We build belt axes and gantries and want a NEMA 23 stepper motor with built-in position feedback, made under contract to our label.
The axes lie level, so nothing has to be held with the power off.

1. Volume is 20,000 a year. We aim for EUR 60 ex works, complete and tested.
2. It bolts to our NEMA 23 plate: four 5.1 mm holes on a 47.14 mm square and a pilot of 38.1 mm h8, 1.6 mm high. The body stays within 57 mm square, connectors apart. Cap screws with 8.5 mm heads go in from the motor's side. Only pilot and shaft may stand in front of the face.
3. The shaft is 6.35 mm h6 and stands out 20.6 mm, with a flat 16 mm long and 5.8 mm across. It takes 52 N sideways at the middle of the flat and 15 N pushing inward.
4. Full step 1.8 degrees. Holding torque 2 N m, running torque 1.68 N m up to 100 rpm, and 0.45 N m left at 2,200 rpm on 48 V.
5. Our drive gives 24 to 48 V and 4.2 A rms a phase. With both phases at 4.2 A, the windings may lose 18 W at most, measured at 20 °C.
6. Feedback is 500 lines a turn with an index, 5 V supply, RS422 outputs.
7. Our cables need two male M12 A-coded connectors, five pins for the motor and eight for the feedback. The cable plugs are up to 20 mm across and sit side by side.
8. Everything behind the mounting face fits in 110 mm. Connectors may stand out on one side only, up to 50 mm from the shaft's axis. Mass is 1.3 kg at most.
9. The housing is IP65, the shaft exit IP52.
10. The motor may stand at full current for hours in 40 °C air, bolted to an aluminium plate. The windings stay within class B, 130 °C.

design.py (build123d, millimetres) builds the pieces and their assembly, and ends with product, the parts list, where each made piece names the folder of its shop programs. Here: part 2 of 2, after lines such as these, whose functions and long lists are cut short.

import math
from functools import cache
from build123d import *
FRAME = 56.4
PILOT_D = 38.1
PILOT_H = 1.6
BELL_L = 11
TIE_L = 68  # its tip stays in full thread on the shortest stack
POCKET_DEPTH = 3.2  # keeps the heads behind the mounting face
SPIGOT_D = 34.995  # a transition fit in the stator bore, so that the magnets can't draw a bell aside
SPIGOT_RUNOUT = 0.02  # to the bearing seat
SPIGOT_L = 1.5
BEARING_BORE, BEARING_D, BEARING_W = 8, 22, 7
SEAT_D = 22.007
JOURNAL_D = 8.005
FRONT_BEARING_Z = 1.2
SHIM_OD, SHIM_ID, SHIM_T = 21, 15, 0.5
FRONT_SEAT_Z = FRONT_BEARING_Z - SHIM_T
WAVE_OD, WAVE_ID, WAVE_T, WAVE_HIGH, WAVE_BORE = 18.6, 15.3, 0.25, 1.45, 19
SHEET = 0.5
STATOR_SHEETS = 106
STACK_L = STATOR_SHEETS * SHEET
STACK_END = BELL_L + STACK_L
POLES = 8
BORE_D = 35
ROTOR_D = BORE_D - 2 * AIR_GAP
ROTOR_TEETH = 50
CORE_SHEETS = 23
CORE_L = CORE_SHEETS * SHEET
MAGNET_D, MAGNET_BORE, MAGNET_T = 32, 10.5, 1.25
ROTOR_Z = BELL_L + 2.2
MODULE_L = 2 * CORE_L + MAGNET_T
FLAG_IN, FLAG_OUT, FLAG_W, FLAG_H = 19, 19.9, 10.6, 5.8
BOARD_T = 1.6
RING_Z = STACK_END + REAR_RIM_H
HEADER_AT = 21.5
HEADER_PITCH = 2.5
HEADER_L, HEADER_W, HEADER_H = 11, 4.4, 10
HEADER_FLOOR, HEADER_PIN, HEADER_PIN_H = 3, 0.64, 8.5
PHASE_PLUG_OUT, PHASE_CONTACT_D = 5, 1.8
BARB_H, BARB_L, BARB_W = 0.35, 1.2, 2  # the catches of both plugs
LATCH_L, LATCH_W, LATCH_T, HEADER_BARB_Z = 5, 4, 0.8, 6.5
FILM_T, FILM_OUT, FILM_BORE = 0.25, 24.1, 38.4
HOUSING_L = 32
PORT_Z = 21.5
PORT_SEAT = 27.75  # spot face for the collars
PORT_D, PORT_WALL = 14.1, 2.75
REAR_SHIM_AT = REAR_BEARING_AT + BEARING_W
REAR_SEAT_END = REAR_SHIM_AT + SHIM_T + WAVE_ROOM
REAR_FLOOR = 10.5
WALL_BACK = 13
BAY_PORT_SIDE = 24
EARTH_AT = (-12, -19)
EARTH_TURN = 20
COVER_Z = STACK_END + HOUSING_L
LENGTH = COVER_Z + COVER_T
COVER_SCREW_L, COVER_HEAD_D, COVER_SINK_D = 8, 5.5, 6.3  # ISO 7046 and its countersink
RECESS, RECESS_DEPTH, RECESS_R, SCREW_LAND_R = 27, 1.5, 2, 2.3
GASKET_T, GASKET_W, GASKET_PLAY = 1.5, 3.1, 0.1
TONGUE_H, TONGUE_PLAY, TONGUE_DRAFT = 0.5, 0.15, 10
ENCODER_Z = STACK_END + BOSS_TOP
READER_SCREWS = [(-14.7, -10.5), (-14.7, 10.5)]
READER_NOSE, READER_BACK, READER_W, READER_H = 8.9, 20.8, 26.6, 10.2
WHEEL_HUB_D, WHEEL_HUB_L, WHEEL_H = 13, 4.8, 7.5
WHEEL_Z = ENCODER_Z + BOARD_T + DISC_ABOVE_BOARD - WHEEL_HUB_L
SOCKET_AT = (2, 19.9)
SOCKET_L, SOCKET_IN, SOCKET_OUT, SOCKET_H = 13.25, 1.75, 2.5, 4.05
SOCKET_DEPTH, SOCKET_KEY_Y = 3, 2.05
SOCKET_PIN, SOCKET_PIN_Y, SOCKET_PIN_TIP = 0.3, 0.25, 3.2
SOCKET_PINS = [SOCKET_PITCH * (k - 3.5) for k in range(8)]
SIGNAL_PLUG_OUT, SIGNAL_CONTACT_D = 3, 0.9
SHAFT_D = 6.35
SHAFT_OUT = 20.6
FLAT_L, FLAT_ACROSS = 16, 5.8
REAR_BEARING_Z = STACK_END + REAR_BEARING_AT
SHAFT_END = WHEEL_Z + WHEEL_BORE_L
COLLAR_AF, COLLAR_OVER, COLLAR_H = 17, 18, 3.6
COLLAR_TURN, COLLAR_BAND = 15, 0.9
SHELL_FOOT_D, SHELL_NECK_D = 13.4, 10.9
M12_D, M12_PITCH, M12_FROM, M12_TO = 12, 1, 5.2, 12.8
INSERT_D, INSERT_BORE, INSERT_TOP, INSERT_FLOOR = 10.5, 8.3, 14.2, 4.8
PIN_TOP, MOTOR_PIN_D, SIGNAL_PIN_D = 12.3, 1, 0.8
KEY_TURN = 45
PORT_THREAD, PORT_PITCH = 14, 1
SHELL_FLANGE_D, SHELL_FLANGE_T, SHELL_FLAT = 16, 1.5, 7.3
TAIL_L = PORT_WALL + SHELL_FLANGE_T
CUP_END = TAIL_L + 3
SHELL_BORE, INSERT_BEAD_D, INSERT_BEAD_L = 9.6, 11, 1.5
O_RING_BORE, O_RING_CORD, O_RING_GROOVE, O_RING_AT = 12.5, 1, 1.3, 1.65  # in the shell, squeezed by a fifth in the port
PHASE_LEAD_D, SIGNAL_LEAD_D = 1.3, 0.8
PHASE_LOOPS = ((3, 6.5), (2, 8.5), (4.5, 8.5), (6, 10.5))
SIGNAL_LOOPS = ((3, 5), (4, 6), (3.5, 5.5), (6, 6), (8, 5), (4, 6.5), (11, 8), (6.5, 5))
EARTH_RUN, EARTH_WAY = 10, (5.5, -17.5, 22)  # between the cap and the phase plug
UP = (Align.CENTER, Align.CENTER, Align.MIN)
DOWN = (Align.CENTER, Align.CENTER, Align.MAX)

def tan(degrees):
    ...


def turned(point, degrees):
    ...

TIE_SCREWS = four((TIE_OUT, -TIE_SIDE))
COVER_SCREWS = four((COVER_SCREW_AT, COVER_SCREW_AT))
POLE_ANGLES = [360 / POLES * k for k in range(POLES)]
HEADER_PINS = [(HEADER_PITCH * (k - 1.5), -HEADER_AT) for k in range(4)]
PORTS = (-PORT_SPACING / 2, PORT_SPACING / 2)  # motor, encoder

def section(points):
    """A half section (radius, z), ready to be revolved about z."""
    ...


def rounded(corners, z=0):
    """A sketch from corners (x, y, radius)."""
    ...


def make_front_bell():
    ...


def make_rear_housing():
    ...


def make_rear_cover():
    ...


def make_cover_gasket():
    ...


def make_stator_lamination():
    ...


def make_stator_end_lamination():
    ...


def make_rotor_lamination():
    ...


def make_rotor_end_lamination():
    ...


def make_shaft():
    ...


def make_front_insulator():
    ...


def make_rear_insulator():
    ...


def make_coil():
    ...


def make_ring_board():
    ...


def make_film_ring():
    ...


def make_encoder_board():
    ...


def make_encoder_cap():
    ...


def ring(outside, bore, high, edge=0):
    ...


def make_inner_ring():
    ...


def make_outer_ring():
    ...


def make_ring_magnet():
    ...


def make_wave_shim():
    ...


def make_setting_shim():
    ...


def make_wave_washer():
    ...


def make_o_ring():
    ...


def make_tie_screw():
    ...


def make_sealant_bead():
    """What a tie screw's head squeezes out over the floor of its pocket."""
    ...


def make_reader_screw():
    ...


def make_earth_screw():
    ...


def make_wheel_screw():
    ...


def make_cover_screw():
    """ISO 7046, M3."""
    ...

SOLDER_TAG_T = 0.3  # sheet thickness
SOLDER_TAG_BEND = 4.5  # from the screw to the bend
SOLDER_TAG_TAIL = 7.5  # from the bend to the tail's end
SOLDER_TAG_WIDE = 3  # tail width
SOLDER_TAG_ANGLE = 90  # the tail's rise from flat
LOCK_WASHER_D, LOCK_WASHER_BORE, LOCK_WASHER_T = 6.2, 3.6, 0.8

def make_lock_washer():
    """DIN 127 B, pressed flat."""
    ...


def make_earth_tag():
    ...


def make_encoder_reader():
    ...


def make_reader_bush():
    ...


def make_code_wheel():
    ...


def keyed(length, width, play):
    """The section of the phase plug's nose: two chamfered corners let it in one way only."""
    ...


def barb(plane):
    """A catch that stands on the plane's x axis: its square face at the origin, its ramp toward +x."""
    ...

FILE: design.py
def make_header_pin():
    with BuildPart() as pin:
        with Locations((0, 0, HEADER_PIN_H)):
            Box(HEADER_PIN, HEADER_PIN, HEADER_PIN_H + BOARD_T + 0.9, align=DOWN)
    return pin.part


def make_phase_header():
    with BuildPart() as header:
        Box(HEADER_L, HEADER_W, HEADER_H, align=UP)
        extrude(rounded(keyed(HEADER_L, HEADER_W, 0.6), HEADER_FLOOR), amount=HEADER_H, mode=Mode.SUBTRACT)
        with GridLocations(HEADER_PITCH, 0, 4, 1):
            add(make_header_pin(), mode=Mode.SUBTRACT)
        add(barb(Plane((0, HEADER_W / 2, HEADER_BARB_Z), (0, 0, 1), (-1, 0, 0))))
    return header.part


def make_phase_contact():
    with BuildPart() as contact:
        with Locations((0, 0, PHASE_PLUG_OUT)):
            Cylinder(PHASE_CONTACT_D / 2, PHASE_PLUG_OUT + HEADER_H - HEADER_FLOOR - 0.5, align=DOWN)
        Box(HEADER_PIN, HEADER_PIN, HEADER_H, align=DOWN, mode=Mode.SUBTRACT)
    return contact.part


def make_phase_plug():
    with BuildPart() as plug:
        Box(HEADER_L, HEADER_W, PHASE_PLUG_OUT, align=UP)
        extrude(rounded(keyed(HEADER_L, HEADER_W, 0.6)), amount=HEADER_FLOOR + 0.2 - HEADER_H)
        # the latch, with its eye for the header's barb
        with BuildSketch(Plane.XZ.offset(-HEADER_W / 2)):
            with Locations((0, PHASE_PLUG_OUT)):
                Rectangle(LATCH_W, PHASE_PLUG_OUT + LATCH_L, align=(Align.CENTER, Align.MAX))
            with Locations((0, HEADER_BARB_Z - HEADER_H - 0.05)):
                Rectangle(BARB_W + 0.2, BARB_L + 0.3, align=(Align.CENTER, Align.MIN), mode=Mode.SUBTRACT)
        extrude(amount=-LATCH_T)
        with GridLocations(HEADER_PITCH, 0, 4, 1):
            Hole(PHASE_CONTACT_D / 2)
    return plug.part


def make_socket_pin():
    foot, near, far = -SOCKET_IN - 0.75, SOCKET_PIN_Y - SOCKET_PIN / 2, SOCKET_PIN_Y + SOCKET_PIN / 2
    with BuildPart() as pin:
        with BuildSketch(Plane.YZ):
            Polygon((foot, 0), (far, 0), (far, SOCKET_PIN_TIP), (near, SOCKET_PIN_TIP), (near, SOCKET_PIN), (foot, SOCKET_PIN), align=None)
        extrude(amount=SOCKET_PIN / 2, both=True)
    return pin.part


def signal_plug_body():
    with BuildPart() as body:
        with Locations((0, SOCKET_PIN_Y, SOCKET_H - SOCKET_DEPTH)):
            Box(SOCKET_L - 2, 2.6, SOCKET_DEPTH + SIGNAL_PLUG_OUT, align=UP)
            Box(LATCH_W, SOCKET_KEY_Y - SOCKET_PIN_Y, SOCKET_DEPTH + SIGNAL_PLUG_OUT, align=(Align.CENTER, Align.MIN, Align.MIN))  # key
    return body.part


def make_signal_socket():
    with BuildPart() as socket:
        with Locations((0, -SOCKET_IN, 0)):
            Box(SOCKET_L, SOCKET_IN + SOCKET_OUT, SOCKET_H, align=(Align.CENTER, Align.MIN, Align.MIN))
        add(signal_plug_body(), mode=Mode.SUBTRACT)
        with Locations((0, SOCKET_KEY_Y, SOCKET_PIN_TIP + 0.05)):
            Box(BARB_W + 0.2, 1, BARB_L + 0.3, align=(Align.CENTER, Align.MIN, Align.MAX), mode=Mode.SUBTRACT)  # eye for the plug's barb
        with Locations(*[(x, 0) for x in SOCKET_PINS]):
            add(make_socket_pin(), mode=Mode.SUBTRACT)
    return socket.part


def make_signal_contact():
    with BuildPart() as contact:
        with Locations((0, SOCKET_PIN_Y, SOCKET_H + SIGNAL_PLUG_OUT)):
            Cylinder(SIGNAL_CONTACT_D / 2, SOCKET_DEPTH + SIGNAL_PLUG_OUT - 0.3, align=DOWN)
        add(make_socket_pin(), mode=Mode.SUBTRACT)
    return contact.part


def make_signal_plug():
    with BuildPart() as plug:
        add(signal_plug_body())
        add(barb(Plane((0, SOCKET_KEY_Y, SOCKET_PIN_TIP), (0, 0, -1), (1, 0, 0))))
        with Locations(*[(x, SOCKET_PIN_Y) for x in SOCKET_PINS]):
            Hole(SIGNAL_CONTACT_D / 2)
    return plug.part


@cache
def make_connector_collar():
    """The nut, M14 x 1, that draws the shell's flange against the inside of the wall."""
    r, bore = COLLAR_OVER / 2, PORT_THREAD / 2
    with BuildPart() as collar:
        revolve(section([(bore, 0), (r - 0.2, 0), (r, 0.2), (r, COLLAR_H - 0.4), (r - 0.7, COLLAR_H), (bore, COLLAR_H)]), Axis.Z)
        with BuildSketch(Plane.XY.offset(COLLAR_BAND)):
            Circle(r + 1)
            RegularPolygon(COLLAR_AF / 2, 6, major_radius=False, rotation=COLLAR_TURN, mode=Mode.SUBTRACT)
        extrude(amount=COLLAR_H, mode=Mode.SUBTRACT)
    return collar.part


@cache
def make_connector_shell():
    """The nickel-plated body: flange with its flat, shank with the O-ring's groove and the nut's thread, and M12 x 1 for the cable plug."""
    neck, crest, shank, flange = SHELL_NECK_D / 2, M12_D / 2, PORT_THREAD / 2, SHELL_FLANGE_D / 2
    root = neck + 0.02
    with BuildPart() as shell:
        revolve(section([(SHELL_BORE / 2, -TAIL_L), (flange, -TAIL_L), (flange, -PORT_WALL), (shank, -PORT_WALL), (shank, COLLAR_H - 0.3), (SHELL_FOOT_D / 2, COLLAR_H),
                         (neck + 0.3, COLLAR_H), (neck, COLLAR_H + 0.3), (neck, M12_FROM - 0.3),
                         (crest, M12_FROM + 0.2), (crest, M12_TO - 0.6), (neck - 0.1, M12_TO), (SHELL_BORE / 2, M12_TO)]), Axis.Z)
        with Locations((0, 0, -O_RING_AT - O_RING_GROOVE / 2)):
            add(ring(SHELL_FLANGE_D, O_RING_BORE, O_RING_GROOVE), mode=Mode.SUBTRACT)
        with Locations((0, 0, -TAIL_L)):
            Cylinder(INSERT_BEAD_D / 2, INSERT_BEAD_L, align=UP, mode=Mode.SUBTRACT)
        with Locations((SHELL_FLAT, 0, -TAIL_L)):
            Box(flange, SHELL_FLANGE_D, SHELL_FLANGE_T, align=(Align.MIN, Align.CENTER, Align.MIN), mode=Mode.SUBTRACT)
        with BuildPart(mode=Mode.PRIVATE) as groove:
            sweep(section([(root, -0.12), (crest + 0.05, -0.46), (crest + 0.05, 0.46), (root, 0.12)]), Edge.make_helix(M12_PITCH, M12_PITCH, crest), is_frenet=True)
        for turn in range(8):
            with Locations((0, 0, M12_FROM - 0.5 + turn * M12_PITCH)):
                add(groove.part, mode=Mode.SUBTRACT)
    return shell.part


# Contacts and signals by pin number, in the connector's own plane.
KEY_AT = 180 - KEY_TURN
MOTOR_PINS = [turned((2.5, 0), KEY_AT - 45 + 90 * k) for k in range(4)] + [(0, 0)]
SIGNAL_PINS = [turned((2.75, 0), KEY_AT + 33 + 49 * k) for k in (6, 0, 1, 2, 3, 4, 5)] + [(0, 0)]
MOTOR_NETS = ("A+", "A-", "B+", "B-", "earth")
SIGNAL_NETS = ("A", "A_INV", "B", "B_INV", "GND", "N_INV", "N", "+5V")
HEADER_NETS = ("B-", "A-", "A+", "B+")
SOCKET_ORDER = (3, 2, 4, 6, 1, 7, 5, 0)  # so that the leads lie side by side


def connector_insert(pins, d):
    """Moulded into the shell, between its bead and its rim."""
    with BuildPart() as insert:
        revolve(section([(0, -TAIL_L), (INSERT_BEAD_D / 2, -TAIL_L), (INSERT_BEAD_D / 2, INSERT_BEAD_L - TAIL_L), (SHELL_BORE / 2, INSERT_BEAD_L - TAIL_L),
                         (SHELL_BORE / 2, M12_TO), (INSERT_D / 2, M12_TO), (INSERT_D / 2, INSERT_TOP - 0.3), (INSERT_D / 2 - 0.3, INSERT_TOP),
                         (INSERT_BORE / 2 + 0.2, INSERT_TOP), (INSERT_BORE / 2, INSERT_TOP - 0.2), (INSERT_BORE / 2, INSERT_FLOOR), (0, INSERT_FLOOR)]), Axis.Z)
        with BuildSketch(Plane.XY.offset(INSERT_FLOOR)), PolarLocations(INSERT_BORE / 2 - 0.4, 1, KEY_AT):
            RectangleRounded(1.5, 1.4, 0.4)  # the key of the A coding
        extrude(amount=INSERT_TOP - INSERT_FLOOR - 0.8)
        with Locations(*pins):
            Hole(d / 2)
    return insert.part


def connector_pin(d):
    with BuildPart() as pin:
        with Locations((0, 0, -CUP_END)):
            Cylinder(d / 2, CUP_END + PIN_TOP, align=UP)
        fillet(pin.edges().group_by(Axis.Z)[-1], d * 0.45)
    return pin.part


def make_motor_insert():
    return connector_insert(MOTOR_PINS, MOTOR_PIN_D)


def make_motor_pin():
    return connector_pin(MOTOR_PIN_D)


def make_signal_insert():
    return connector_insert(SIGNAL_PINS, SIGNAL_PIN_D)


def make_signal_pin():
    return connector_pin(SIGNAL_PIN_D)


# ---------------------------------------------------------------- assembly

MOTOR = Location((0, 0, FRAME / 2), (-90, 0, 0))  # it lies on its side, the flange at y = 0


def at(z, x=0, y=0, turn=0, flip=False):
    return MOTOR * Pos(x, y, z) * Rot(0, 0, turn) * Rot(180 * flip, 0, 0)


def stations(corners, radius):
    """(place, heading) at both ends of every straight of a lead that is bent round the given corners."""
    headings = [(b - a).normalized() for a, b in zip(corners, corners[1:])]
    found = [(corners[0], headings[0])]
    for spot, come, go in zip(corners[1:], headings, headings[1:]):
        reach = radius * tan(come.get_angle(go) / 2)
        found += [(spot - come * reach, come), (spot + go * reach, go)]
    return found + [(corners[-1], headings[-1])]


if __name__ == "__main__":
    stator_sheet, rotor_sheet, rotor_end = make_stator_lamination(), make_rotor_lamination(), make_rotor_end_lamination()
    coil, magnet, inner, outer = make_coil(), make_ring_magnet(), make_inner_ring(), make_outer_ring()
    tie_screw, reader_bush, cover_screw, reader_screw, o_ring = make_tie_screw(), make_reader_bush(), make_cover_screw(), make_reader_screw(), make_o_ring()
    header_pin, phase_contact, motor_pin = make_header_pin(), make_phase_contact(), make_motor_pin()
    socket_pin, signal_contact, signal_pin = make_socket_pin(), make_signal_contact(), make_signal_pin()
    modules = (ROTOR_Z, ROTOR_Z + MODULE_L)
    # north, south, south, north: the south cores are turned by half a tooth
    cores = list(zip([z + k * (CORE_L + MAGNET_T) for z in modules for k in (0, 1)], (0, 180 / ROTOR_TEETH, 180 / ROTOR_TEETH, 0)))
    motor_port, signal_port = (at(STACK_END + PORT_Z, PORT_SEAT, y) * Rot(0, 90, 0) for y in PORTS)
    bearings = (FRONT_BEARING_Z, REAR_BEARING_Z)
    wave_washer, film, bead = make_wave_washer(), make_film_ring(), make_sealant_bead()
    board_top = ENCODER_Z + BOARD_T
    tag_place = at(ENCODER_Z, *EARTH_AT, turn=EARTH_TURN)
    plug_place = at(RING_Z + BOARD_T + HEADER_H, 0, -HEADER_AT)
    socket_place = at(board_top, *SOCKET_AT)
    signal_top = socket_place * Pos(0, SOCKET_PIN_Y, SOCKET_H + SIGNAL_PLUG_OUT)

    assembly = Compound(children=[
        at(0) * make_front_bell(),  # Front bell-1
        *[at(BELL_L + k * SHEET) * stator_sheet for k in range(STATOR_SHEETS - 1)],  # Stator lamination
        at(STACK_END - SHEET) * make_stator_end_lamination(),  # Stator end lamination-1
        at(BELL_L, flip=True) * make_front_insulator(),  # Front insulator-1
        at(STACK_END) * make_rear_insulator(),  # Rear insulator-1
        *[at(BELL_L + STACK_L / 2, turn=a) * coil for a in POLE_ANGLES],  # Coil
        at(RING_Z) * make_ring_board(),  # Ring board-1
        at(RING_Z + BOARD_T, 0, -HEADER_AT) * make_phase_header(),  # Phase header-1
        *[at(RING_Z + BOARD_T, x, y) * header_pin for x, y in HEADER_PINS],  # Phase header pin
        at(STACK_END + REAR_FLOOR - FILM_T) * film,  # Film ring-1
        at(STACK_END + FLAG_H, turn=180) * film,  # Film ring-2
        at(STACK_END) * make_rear_housing(),  # Rear housing-1
        *[at(POCKET_DEPTH, x, y, 25, True) * tie_screw for x, y in TIE_SCREWS],  # Tie screw
        *[at(0, turn=90 * k) * bead for k in range(4)],  # Sealant bead
        at(0) * make_shaft(),  # Shaft-1
        *[at(z + k * SHEET, turn=a) * rotor_sheet for z, a in cores for k in range(CORE_SHEETS - 1)],  # Rotor lamination
        *[at(z + CORE_L - SHEET, turn=a) * rotor_end for z, a in cores],  # Rotor end lamination
        *[at(z + CORE_L) * magnet for z in modules],  # Ring magnet
        *[at(z) * inner for z in bearings],  # Bearing inner ring
        *[at(z) * outer for z in bearings],  # Bearing outer ring
        at(FRONT_SEAT_Z) * make_setting_shim(),  # Setting shim-1
        at(STACK_END + REAR_SHIM_AT) * make_wave_shim(),  # Wave shim-1
        *[at(STACK_END + REAR_SEAT_END - WAVE_HIGH - k * WAVE_T) * wave_washer for k in range(2)],  # Wave washer
        at(ENCODER_Z) * make_encoder_board(),  # Encoder board-1
        at(board_top) * make_encoder_reader(),  # Encoder reader-1
        *[at(board_top, x, y) * reader_bush for x, y in READER_SCREWS],  # Reader bush
        at(WHEEL_Z) * make_code_wheel(),  # Code wheel-1
        at(WHEEL_Z + WHEEL_H) * make_wheel_screw(),  # Wheel screw-1
        at(board_top) * make_encoder_cap(),  # Encoder cap-1
        *[at(board_top + READER_H, x, y) * reader_screw for x, y in READER_SCREWS],  # Reader screw
        socket_place * make_signal_socket(),  # Signal socket-1
        *[socket_place * Pos(x, 0) * socket_pin for x in SOCKET_PINS],  # Signal socket pin
        socket_place * make_signal_plug(),  # Signal plug-1
        *[socket_place * Pos(x, 0) * signal_contact for x in SOCKET_PINS],  # Signal plug contact
        plug_place * make_phase_plug(),  # Phase plug-1
        *[plug_place * Pos(x, 0) * phase_contact for x, _ in HEADER_PINS],  # Phase plug contact
        tag_place * make_earth_tag(),  # Earth tag-1
        tag_place * Pos(0, 0, SOLDER_TAG_T) * make_lock_washer(),  # Lock washer-1
        tag_place * Pos(0, 0, SOLDER_TAG_T + LOCK_WASHER_T) * make_earth_screw(),  # Earth screw-1
        motor_port * make_connector_collar(),  # Motor connector collar-1
        motor_port * make_connector_shell(),  # Motor connector shell-1
        motor_port * make_motor_insert(),  # Motor connector insert-1
        *[motor_port * Pos(x, y) * motor_pin for x, y in MOTOR_PINS],  # Motor connector pin
        signal_port * make_connector_collar(),  # Encoder connector collar-1
        signal_port * make_connector_shell(),  # Encoder connector shell-1
        signal_port * make_signal_insert(),  # Encoder connector insert-1
        *[signal_port * Pos(x, y) * signal_pin for x, y in SIGNAL_PINS],  # Encoder connector pin
        *[port * Pos(0, 0, -O_RING_AT) * o_ring for port in (motor_port, signal_port)],  # Connector O-ring
        at(COVER_Z - (RECESS_DEPTH + TONGUE_H + GASKET_T) / 2) * make_cover_gasket(),  # Cover gasket-1
        at(COVER_Z) * make_rear_cover(),  # Rear cover-1
        *[at(LENGTH, x, y) * cover_screw for x, y in COVER_SCREWS],  # Cover screw
    ])

    def copies(name, count, first=1):
        return [f"{name}-{k}" for k in range(first, first + count)]

    def made(folder, material, finish, **more):
        return {"folder": folder, "material": material, "finish": finish, **more}

    def bought(name, material, finish, grams, **more):
        return {"bought": name, "material": material, "finish": finish, "grams": grams, **more}

    def thread(male, d, pitch, start, end):
        return {"male": male, "d": d, "pitch": pitch, "from": list(start), "to": list(end)}

    def connector(kind, name, pin_grams):
        return {f"{kind} connector collar": bought(name, "brass, nickel plated", "#3c3e42 paint", 2.7, threads=[thread(False, PORT_THREAD, PORT_PITCH, (0, 0, 0), (0, 0, COLLAR_H))]),
                f"{kind} connector shell": bought(name, "brass, nickel plated", "nickel", 7.6, threads=[thread(True, PORT_THREAD, PORT_PITCH, (0, 0, -0.6), (0, 0, COLLAR_H))]),
                f"{kind} connector insert": bought(name, "PA66", "black plastic", 1.2),
                f"{kind} connector pin": bought(name, "brass, gold plated", "gold", pin_grams)}

    def terminal(housing, contact, name, grams, contact_grams):
        return {housing: bought(name, "PA66", "white plastic", grams), f"{housing} {contact}": bought(name, "brass, tinned", "tinned", contact_grams)}

    def fit(d, z, size, **more):
        return {"at": [0, 0, z], "d": d, "size": size, **more}

    def bell_fits(face, way, *more):
        """A bell's spigot, which points along way from the joint face, and its bearing seat."""
        return {"features": [fit(SPIGOT_D, face + way * SPIGOT_L / 2, "js6", position=SPIGOT_RUNOUT), fit(SEAT_D, face - way * BEARING_W, "JS6"), *more]}

    def put(names, way=None, travel=0):
        names = [names] if isinstance(names, str) else names
        return {"put": names, "from": list(way), "travel": travel} if way else {"put": names}

    def wire(d, colour, *corners):
        """A lead through corners, bent at a little over three diameters."""
        return {"d": d, "finish": f"{colour} plastic", "through": [["stator", list(place), list(heading)] for place, heading in stations(corners, 3.1 * d)]}

    def on(place, x, y, z):
        return (place * Pos(x, y, z)).position

    FRONT, REAR, SIDE = (0, -1, 0), (0, 1, 0), (1, 0, 0)
    SIGNAL_COLOURS = ("white", "brown", "green", "yellow", "grey", "#e89bb0", "blue", "red")
    stator_stack = copies("Stator lamination", STATOR_SHEETS - 1) + ["Stator end lamination-1"]
    rotor_cores = [copies("Rotor lamination", CORE_SHEETS - 1, 1 + k * (CORE_SHEETS - 1)) + [f"Rotor end lamination-{k + 1}"] for k in range(4)]
    rotor_stack = [*rotor_cores[0], "Ring magnet-1", *rotor_cores[1], *rotor_cores[2], "Ring magnet-2", *rotor_cores[3]]
    coils = copies("Coil", POLES)
    connectors = {kind: [f"{kind} connector {part}-1" for part in ("shell", "insert")] + copies(f"{kind} connector pin", len(pins))
                  for kind, pins in (("Motor", MOTOR_PINS), ("Encoder", SIGNAL_PINS))}
    header_pins, phase_contacts = copies("Phase header pin", len(HEADER_PINS)), copies("Phase plug contact", len(HEADER_PINS))
    socket_pins, signal_contacts = copies("Signal socket pin", len(SOCKET_PINS)), copies("Signal plug contact", len(SOCKET_PINS))
    port_way = [[BAY_PORT_SIDE - 0.6 - PORT_SEAT - INSERT_TOP, 0, 0], [0, HOUSING_L - WALL_BACK + 2, 0]]
    tag_eye = on(tag_place * Pos(SOLDER_TAG_BEND, 0, SOLDER_TAG_T / 2) * Rot(0, -SOLDER_TAG_ANGLE, 0), SOLDER_TAG_TAIL - SOLDER_TAG_WIDE / 2, 0, 0)
    KIT = "optical encoder kit, 500 lines with index, 5 V 57 mA, reader with brass bushes and code wheel of bore 6"
    SHIM = f"shim ring {SHIM_ID} x {SHIM_OD} x {SHIM_T}, steel, DIN 988"
    IRON = "electrical steel M400-50A"
    BLACK = "#4c4e53 paint"

    product = {
        "name": "NEMA 23 stepper motor with encoder and M12 connectors",
        "yearly": 20000,
        "pieces": {
            "Front bell": made("front_bell", "aluminium A380", "aluminium", inside=BLACK),  # only face and pilot are bare, its flanks are black too
            "Rear housing": made("rear_housing", "aluminium A380", BLACK),
            "Rear cover": made("rear_cover", "aluminium A380", BLACK),
            "Cover gasket": made("cover_gasket", "foam", "black rubber"),  # closed-cell silicone sponge
            # The bore is honed and the outside painted on the whole stack, the rim ground on the whole rotor, not sheet by sheet
            "Stator lamination": made("stator_lamination", IRON, BLACK),
            "Stator end lamination": made("stator_end_lamination", IRON, BLACK),
            "Rotor lamination": made("rotor_lamination", IRON, "steel"),
            "Rotor end lamination": made("rotor_end_lamination", IRON, "steel"),
            "Shaft": made("shaft", "stainless steel 303", "stainless steel"),
            "Front insulator": made("front_insulator", "PA6-GF30", "#efe9d6 plastic"),
            "Rear insulator": made("rear_insulator", "PA6-GF30", "#efe9d6 plastic", set=True),
            "Encoder cap": made("encoder_cap", "PA6-GF30", "black plastic"),
            "Coil": made("coil", "copper", "copper", flexible=True),
            "Ring board": made("ring_board", "FR4", "green plastic"),
            "Encoder board": made("encoder_board", "FR4", "green plastic"),
            "Film ring": made("film_ring", "PET", "white plastic"),
            # The magnets come unmagnetised, and are magnetised against each other once the rotor is ground
            "Ring magnet": bought(f"ring magnet {MAGNET_D} x {MAGNET_BORE} x {MAGNET_T}, magnetised along, neodymium N38SH, 150 C", "neodymium magnet", "nickel", 6.7),
            "Bearing inner ring": {"bought": "BEARING 608"},
            "Bearing outer ring": {"bought": "BEARING 608"},
            "Wave washer": bought("wave spring washer for a bore of 19, 18.6 x 15.3 x 0.25, 25 N", "spring steel", "bright steel", 0.172, flexible=True),
            "Wave shim": bought(SHIM, "steel strip, cold rolled", "steel", 0.666),
            "Setting shim": bought(SHIM, "steel strip, cold rolled", "steel", 0.666),
            # The heads are set in sealant and bear on the casting, each with 1.5 kN at 0.9 N m.
            "Tie screw": bought(f"motor tie screw M3 x {TIE_L}, pan head with cross recess, 8.8, with locking patch", "steel, black zinc plated", "blackened steel", 4.0, threads=[thread(True, 3, 0.5, (0, 0, 15 - TIE_L), (0, 0, -TIE_L))]),
            "Sealant bead": bought("silicone sealant, black, neutral cure", "silicone", "black rubber", 0.02),
            "Cover screw": bought(f"countersunk screw ISO 7046 M3x{COVER_SCREW_L}, cross recess, with locking patch", "steel, black zinc plated", "blackened steel", 0.45, threads=[thread(True, 3, 0.5, (0, 0, -1.65), (0, 0, -COVER_SCREW_L))]),
            # The screws of reader and wheel have a dry nylon patch; no liquid locker comes near the encoder
            "Reader screw": {"bought": "ISO7045 M2.5x16"},
            "Wheel screw": {"bought": "ISO7045 M3x6"},
            "Earth screw": {"bought": "ISO7045 M3x6"},
            "Lock washer": bought("spring lock washer M3, DIN 127 B, 3.1 x 6.2 x 0.8", "zinc steel", "zinc steel", 0.114),
            "Earth tag": bought("solder tag M3, tail bent up 90 deg", "brass, tinned", "tinned", 0.105),
            "Encoder reader": bought(KIT, "PC", "black plastic", 3.5),
            "Reader bush": bought(KIT, "brass", "brass", 0.6),
            "Code wheel": bought(KIT, "aluminium", "aluminium", 2.4),
            **terminal("Phase header", "pin", "wire-to-board header, 4 way, 2.5 mm, keyed, 250 V 6.5 A", 0.35, 0.04),
            **terminal("Phase plug", "contact", "crimp plug, 4 way, 2.5 mm, keyed and latching, 250 V 6.5 A", 0.4, 0.15),
            **terminal("Signal socket", "pin", "board socket JST GH, 8 way, top entry, 50 V 1 A", 0.15, 0.005),
            **terminal("Signal plug", "contact", "crimp plug JST GH, 8 way, keyed and latching, 50 V 1 A", 0.17, 0.02),
            # With power contacts: the common 4 A kind doesn't bear 4.2 A on a warm motor. These warm by 18 K.
            **connector("Motor", "panel connector M12 A, male, 5 pins, power contacts, rear mount M14 x 1 with nut, IP67, 60 V 8 A, 125 C", 0.14),
            **connector("Encoder", "panel connector M12 A, male, 8 pins, rear mount M14 x 1 with nut, IP67, 30 V 2 A, 125 C", 0.09),
            "Connector O-ring": {"bought": f"ORING {O_RING_BORE}x{O_RING_CORD}", "material": "rubber NBR"},
        },
        # The fits that keep the air gap open, and those of the NEMA 23 pilot and shaft. The bore is gauged on the whole stack, the rim on the whole rotor, ground between its centres.
        "tolerances": {
            "Front bell": bell_fits(BELL_L, 1, fit(PILOT_D, -PILOT_H / 2, "h8")),
            "Rear housing": bell_fits(0, -1),
            **{name: {"features": [fit(BORE_D, SHEET / 2, "JS5")]} for name in ("Stator lamination", "Stator end lamination")},
            **{name: {"features": [fit(ROTOR_D, SHEET / 2, "js5")]} for name in ("Rotor lamination", "Rotor end lamination")},
            "Shaft": {"features": [fit(SHAFT_D, (FLAT_L - SHAFT_OUT) / 2, "h6"), *[fit(JOURNAL_D, z + BEARING_W / 2, "js5") for z in bearings]]},
        },
        "bodies": {"stator": ["Front bell-1"], "rotor": ["Shaft-1", *rotor_stack, *copies("Bearing inner ring", 2), "Code wheel-1", "Wheel screw-1"]},
        "joins": [
            *[[a, b, "press"] for stack in (stator_stack, *rotor_cores) for a, b in zip(stack, stack[1:])],
            *[[sheet, "Shaft-1", "press"] for core in rotor_cores for sheet in core],
            *[[f"Ring magnet-{k + 1}", sheet, "glue"] for k in range(2) for sheet in (rotor_cores[2 * k][-1], rotor_cores[2 * k + 1][0])],
            *[[ring_, "Shaft-1", "press"] for ring_ in copies("Bearing inner ring", 2)],
            # The coils are wound tight on both insulators and varnished to them; only their ends are listed
            *[[c, "Ring board-1", "solder"] for c in coils],
            *[[pin, "Ring board-1", "solder"] for pin in header_pins],
            ["Rear insulator-1", "Ring board-1", "stake"],
            ["Phase plug-1", "Phase header-1", "snap"],
            *[[name, "Front bell-1", "glue"] for name in copies("Sealant bead", 4)],
            ["Film ring-1", "Rear housing-1", "glue"],
            ["Film ring-2", "Rear insulator-1", "glue"],
            ["Encoder cap-1", "Encoder board-1", "press"],
            ["Encoder reader-1", "Encoder board-1", "solder"],
            *[[pin, "Encoder board-1", "solder"] for pin in socket_pins],
            ["Signal plug-1", "Signal socket-1", "snap"],
        ],
        "joints": [{"name": "shaft", "type": "hinge", "on": "stator", "moves": "rotor", "at": [0, 0, FRAME / 2], "axis": [0, 1, 0]}],
        # The rated current is 4.2 A rms a phase: a sine of 5.9 A when it runs, or 4.2 A in both phases at a full step. With it the iron holds
        # 2.0 N m or more at a full step and 1.8 between two. The rated torque holds to 100 rpm; at the top speed 0.45 N m are left.
        "drives": [{"joint": "shaft", "by": ["Stator lamination-16", "Rotor lamination-12"], "rated": 1.68, "peak": 2.0, "speed": 13200, "brake": False}],
        "tools": [{"on": "Shaft-1", "at": [0, FLAT_L / 2 - SHAFT_OUT, FRAME / 2], "payload_kg": 5.3}],

        # Rails, all from the external stepper drive; its stop circuit cuts the phases and leaves the 5 V on:
        #   phase A, 24 to 48 V, 4.2 A rms, 5.9 A peak: motor connector pins 1 and 2, brown and white, phase plug, ring board, coils 1, 3, 5 and 7
        #   phase B, 24 to 48 V, 4.2 A rms, 5.9 A peak: pins 3 and 4, blue and black, phase plug, ring board, coils 2, 4, 6 and 8
        #   earth: pin 5, green-yellow, to the tag on the rear housing
        #   5 V, 0.2 A: encoder connector pins 8 and 5, red and grey, signal plug, encoder board, reader and line driver
        #   A, B and N with their complements, RS422: line driver, signal plug, pins 1 to 4, 7 and 6
        # Phase and earth leads are 0.5 mm2, signal leads 0.14 mm2, all in ETFE. The drive limits the current. There is no brake, fan or stop button.
        "cables": [
            *[wire(PHASE_LEAD_D, colour, on(motor_port, *pin, -CUP_END), on(motor_port, *pin, -CUP_END - run), on(plug_place, x, 0, PHASE_PLUG_OUT + rise), on(plug_place, x, 0, PHASE_PLUG_OUT))
              for pin, x, (run, rise), colour in zip(MOTOR_PINS, [HEADER_PINS[HEADER_NETS.index(net)][0] for net in MOTOR_NETS[:4]], PHASE_LOOPS, ("brown", "white", "blue", "black"))],
            wire(PHASE_LEAD_D, "#9acd32", on(motor_port, 0, 0, -CUP_END), on(motor_port, 0, 0, -CUP_END - EARTH_RUN), on(at(STACK_END), *EARTH_WAY), tag_eye),
            *[wire(SIGNAL_LEAD_D, colour, on(signal_port, *pin, -CUP_END), on(signal_port, *pin, -CUP_END - run), on(signal_top, x, 0, rise), on(signal_top, x, 0, 0))
              for pin, x, (run, rise), colour in zip(SIGNAL_PINS, [SOCKET_PINS[SOCKET_ORDER.index(k)] for k in range(8)], SIGNAL_LOOPS, SIGNAL_COLOURS)],
        ],
        "order": [
            # The header is soldered while the board's underside is still open.
            {"group": "ring board", "steps": [put("Ring board-1"), put(["Phase header-1", *header_pins], REAR, 10)]},
            # The stripped coil ends wait in the rim's slots, bent outward. Once the board is staked they are laid over onto its pads and soldered.
            {"group": "stator", "steps": [
                put(stator_stack[0]), *[put(sheet, REAR, 3) for sheet in stator_stack[1:]],
                put("Front insulator-1", FRONT, 32), put("Rear insulator-1", REAR, 30),
                *[{"put": [c], "in_place": "wound"} for c in coils],
                put("Film ring-2", REAR, 10), put("@ring board", REAR, 10)]},
            {"group": "rotor", "steps": [
                put("Shaft-1"), *[put(part, REAR, SHAFT_END - ROTOR_Z + 2) for part in rotor_stack],
                put(["Bearing inner ring-1", "Bearing outer ring-1"], FRONT, 32), put(["Bearing inner ring-2", "Bearing outer ring-2"], REAR, 30)]},
            # A dab of grease holds the shim in its seat.
            {"group": "front bell", "steps": [put("Front bell-1"), put("Setting shim-1", REAR, 15)]},
            {"group": "encoder", "steps": [
                put("Encoder board-1"), put(["Signal socket-1", *socket_pins], REAR, 10), put(["Encoder reader-1", *copies("Reader bush", 2), "Code wheel-1"], REAR, 10),
                put("Encoder cap-1", REAR, 14)]},
            *[{"group": f"{kind} connector", "steps": [put(parts), put(f"Connector O-ring-{k}", SIDE, 18)]} for k, (kind, parts) in enumerate(connectors.items(), 1)],
            # The connectors go into the empty bay with their leads and plugs on, and don't turn. Plugs and earth tag hang over the rim until the encoder is in.
            put("Rear housing-1"), *[{"put": [f"@{kind} connector"], "path": port_way} for kind in connectors],
            put([f"{kind} connector collar-1" for kind in connectors], SIDE, 16),
            *[put(washer, FRONT, 15) for washer in copies("Wave washer", 2)], put("Wave shim-1", FRONT, 15), put("Film ring-1", FRONT, 15),
            put("@stator", FRONT, 25), put("@rotor", FRONT, 95), put("@front bell", FRONT, 36), put(copies("Tie screw", 4), FRONT, TIE_L + 6),
            {"put": copies("Sealant bead", 4), "in_place": "poured"},
            put("@encoder", REAR, 20), put(copies("Reader screw", 2), REAR, 22), put("Wheel screw-1", REAR, 14),
            put("Earth tag-1", REAR, 18), put("Lock washer-1", REAR, 18), put("Earth screw-1", REAR, 24),
            put(["Phase plug-1", *phase_contacts], REAR, 24), put(["Signal plug-1", *signal_contacts], REAR, 14),
            put("Cover gasket-1", REAR, 5), put("Rear cover-1", REAR, 6), put(copies("Cover screw", 4), REAR, 12),
        ],
        "show": [{"move": {"shaft": 90}, "seconds": 1}, {"move": {"shaft": 180}, "seconds": 1}, {"move": {"shaft": 900}, "seconds": 2, "steady": True}, {"move": {"shaft": 0}, "seconds": 2}],
        "carries": [{"on": ["Shaft-1"], "newtons": 52}],
        "stands": False,
        "mounted": ["Front bell-1"],
        # IP52 is the shaft exit's rating; the housing is IP65, with sealant on both faces of the stack
        "spec": {"size": [None, LENGTH + SHAFT_OUT, FRAME], "grams": 1140, "volts": 48, "watts": 18, "ip": 52,
                 "mates": [["Front bell-1", "NEMA 23"]],
                 "loads": [{"on": "Shaft-1", "newtons": 52, "way": [0, 0, -1], "at": [0, FLAT_L / 2 - SHAFT_OUT, FRAME / 2]},
                           {"on": "Shaft-1", "newtons": 15, "way": [0, 1, 0], "at": [0, -SHAFT_OUT, FRAME / 2]},
                           {"joint": "shaft", "newton_metres": 2}]},
    }
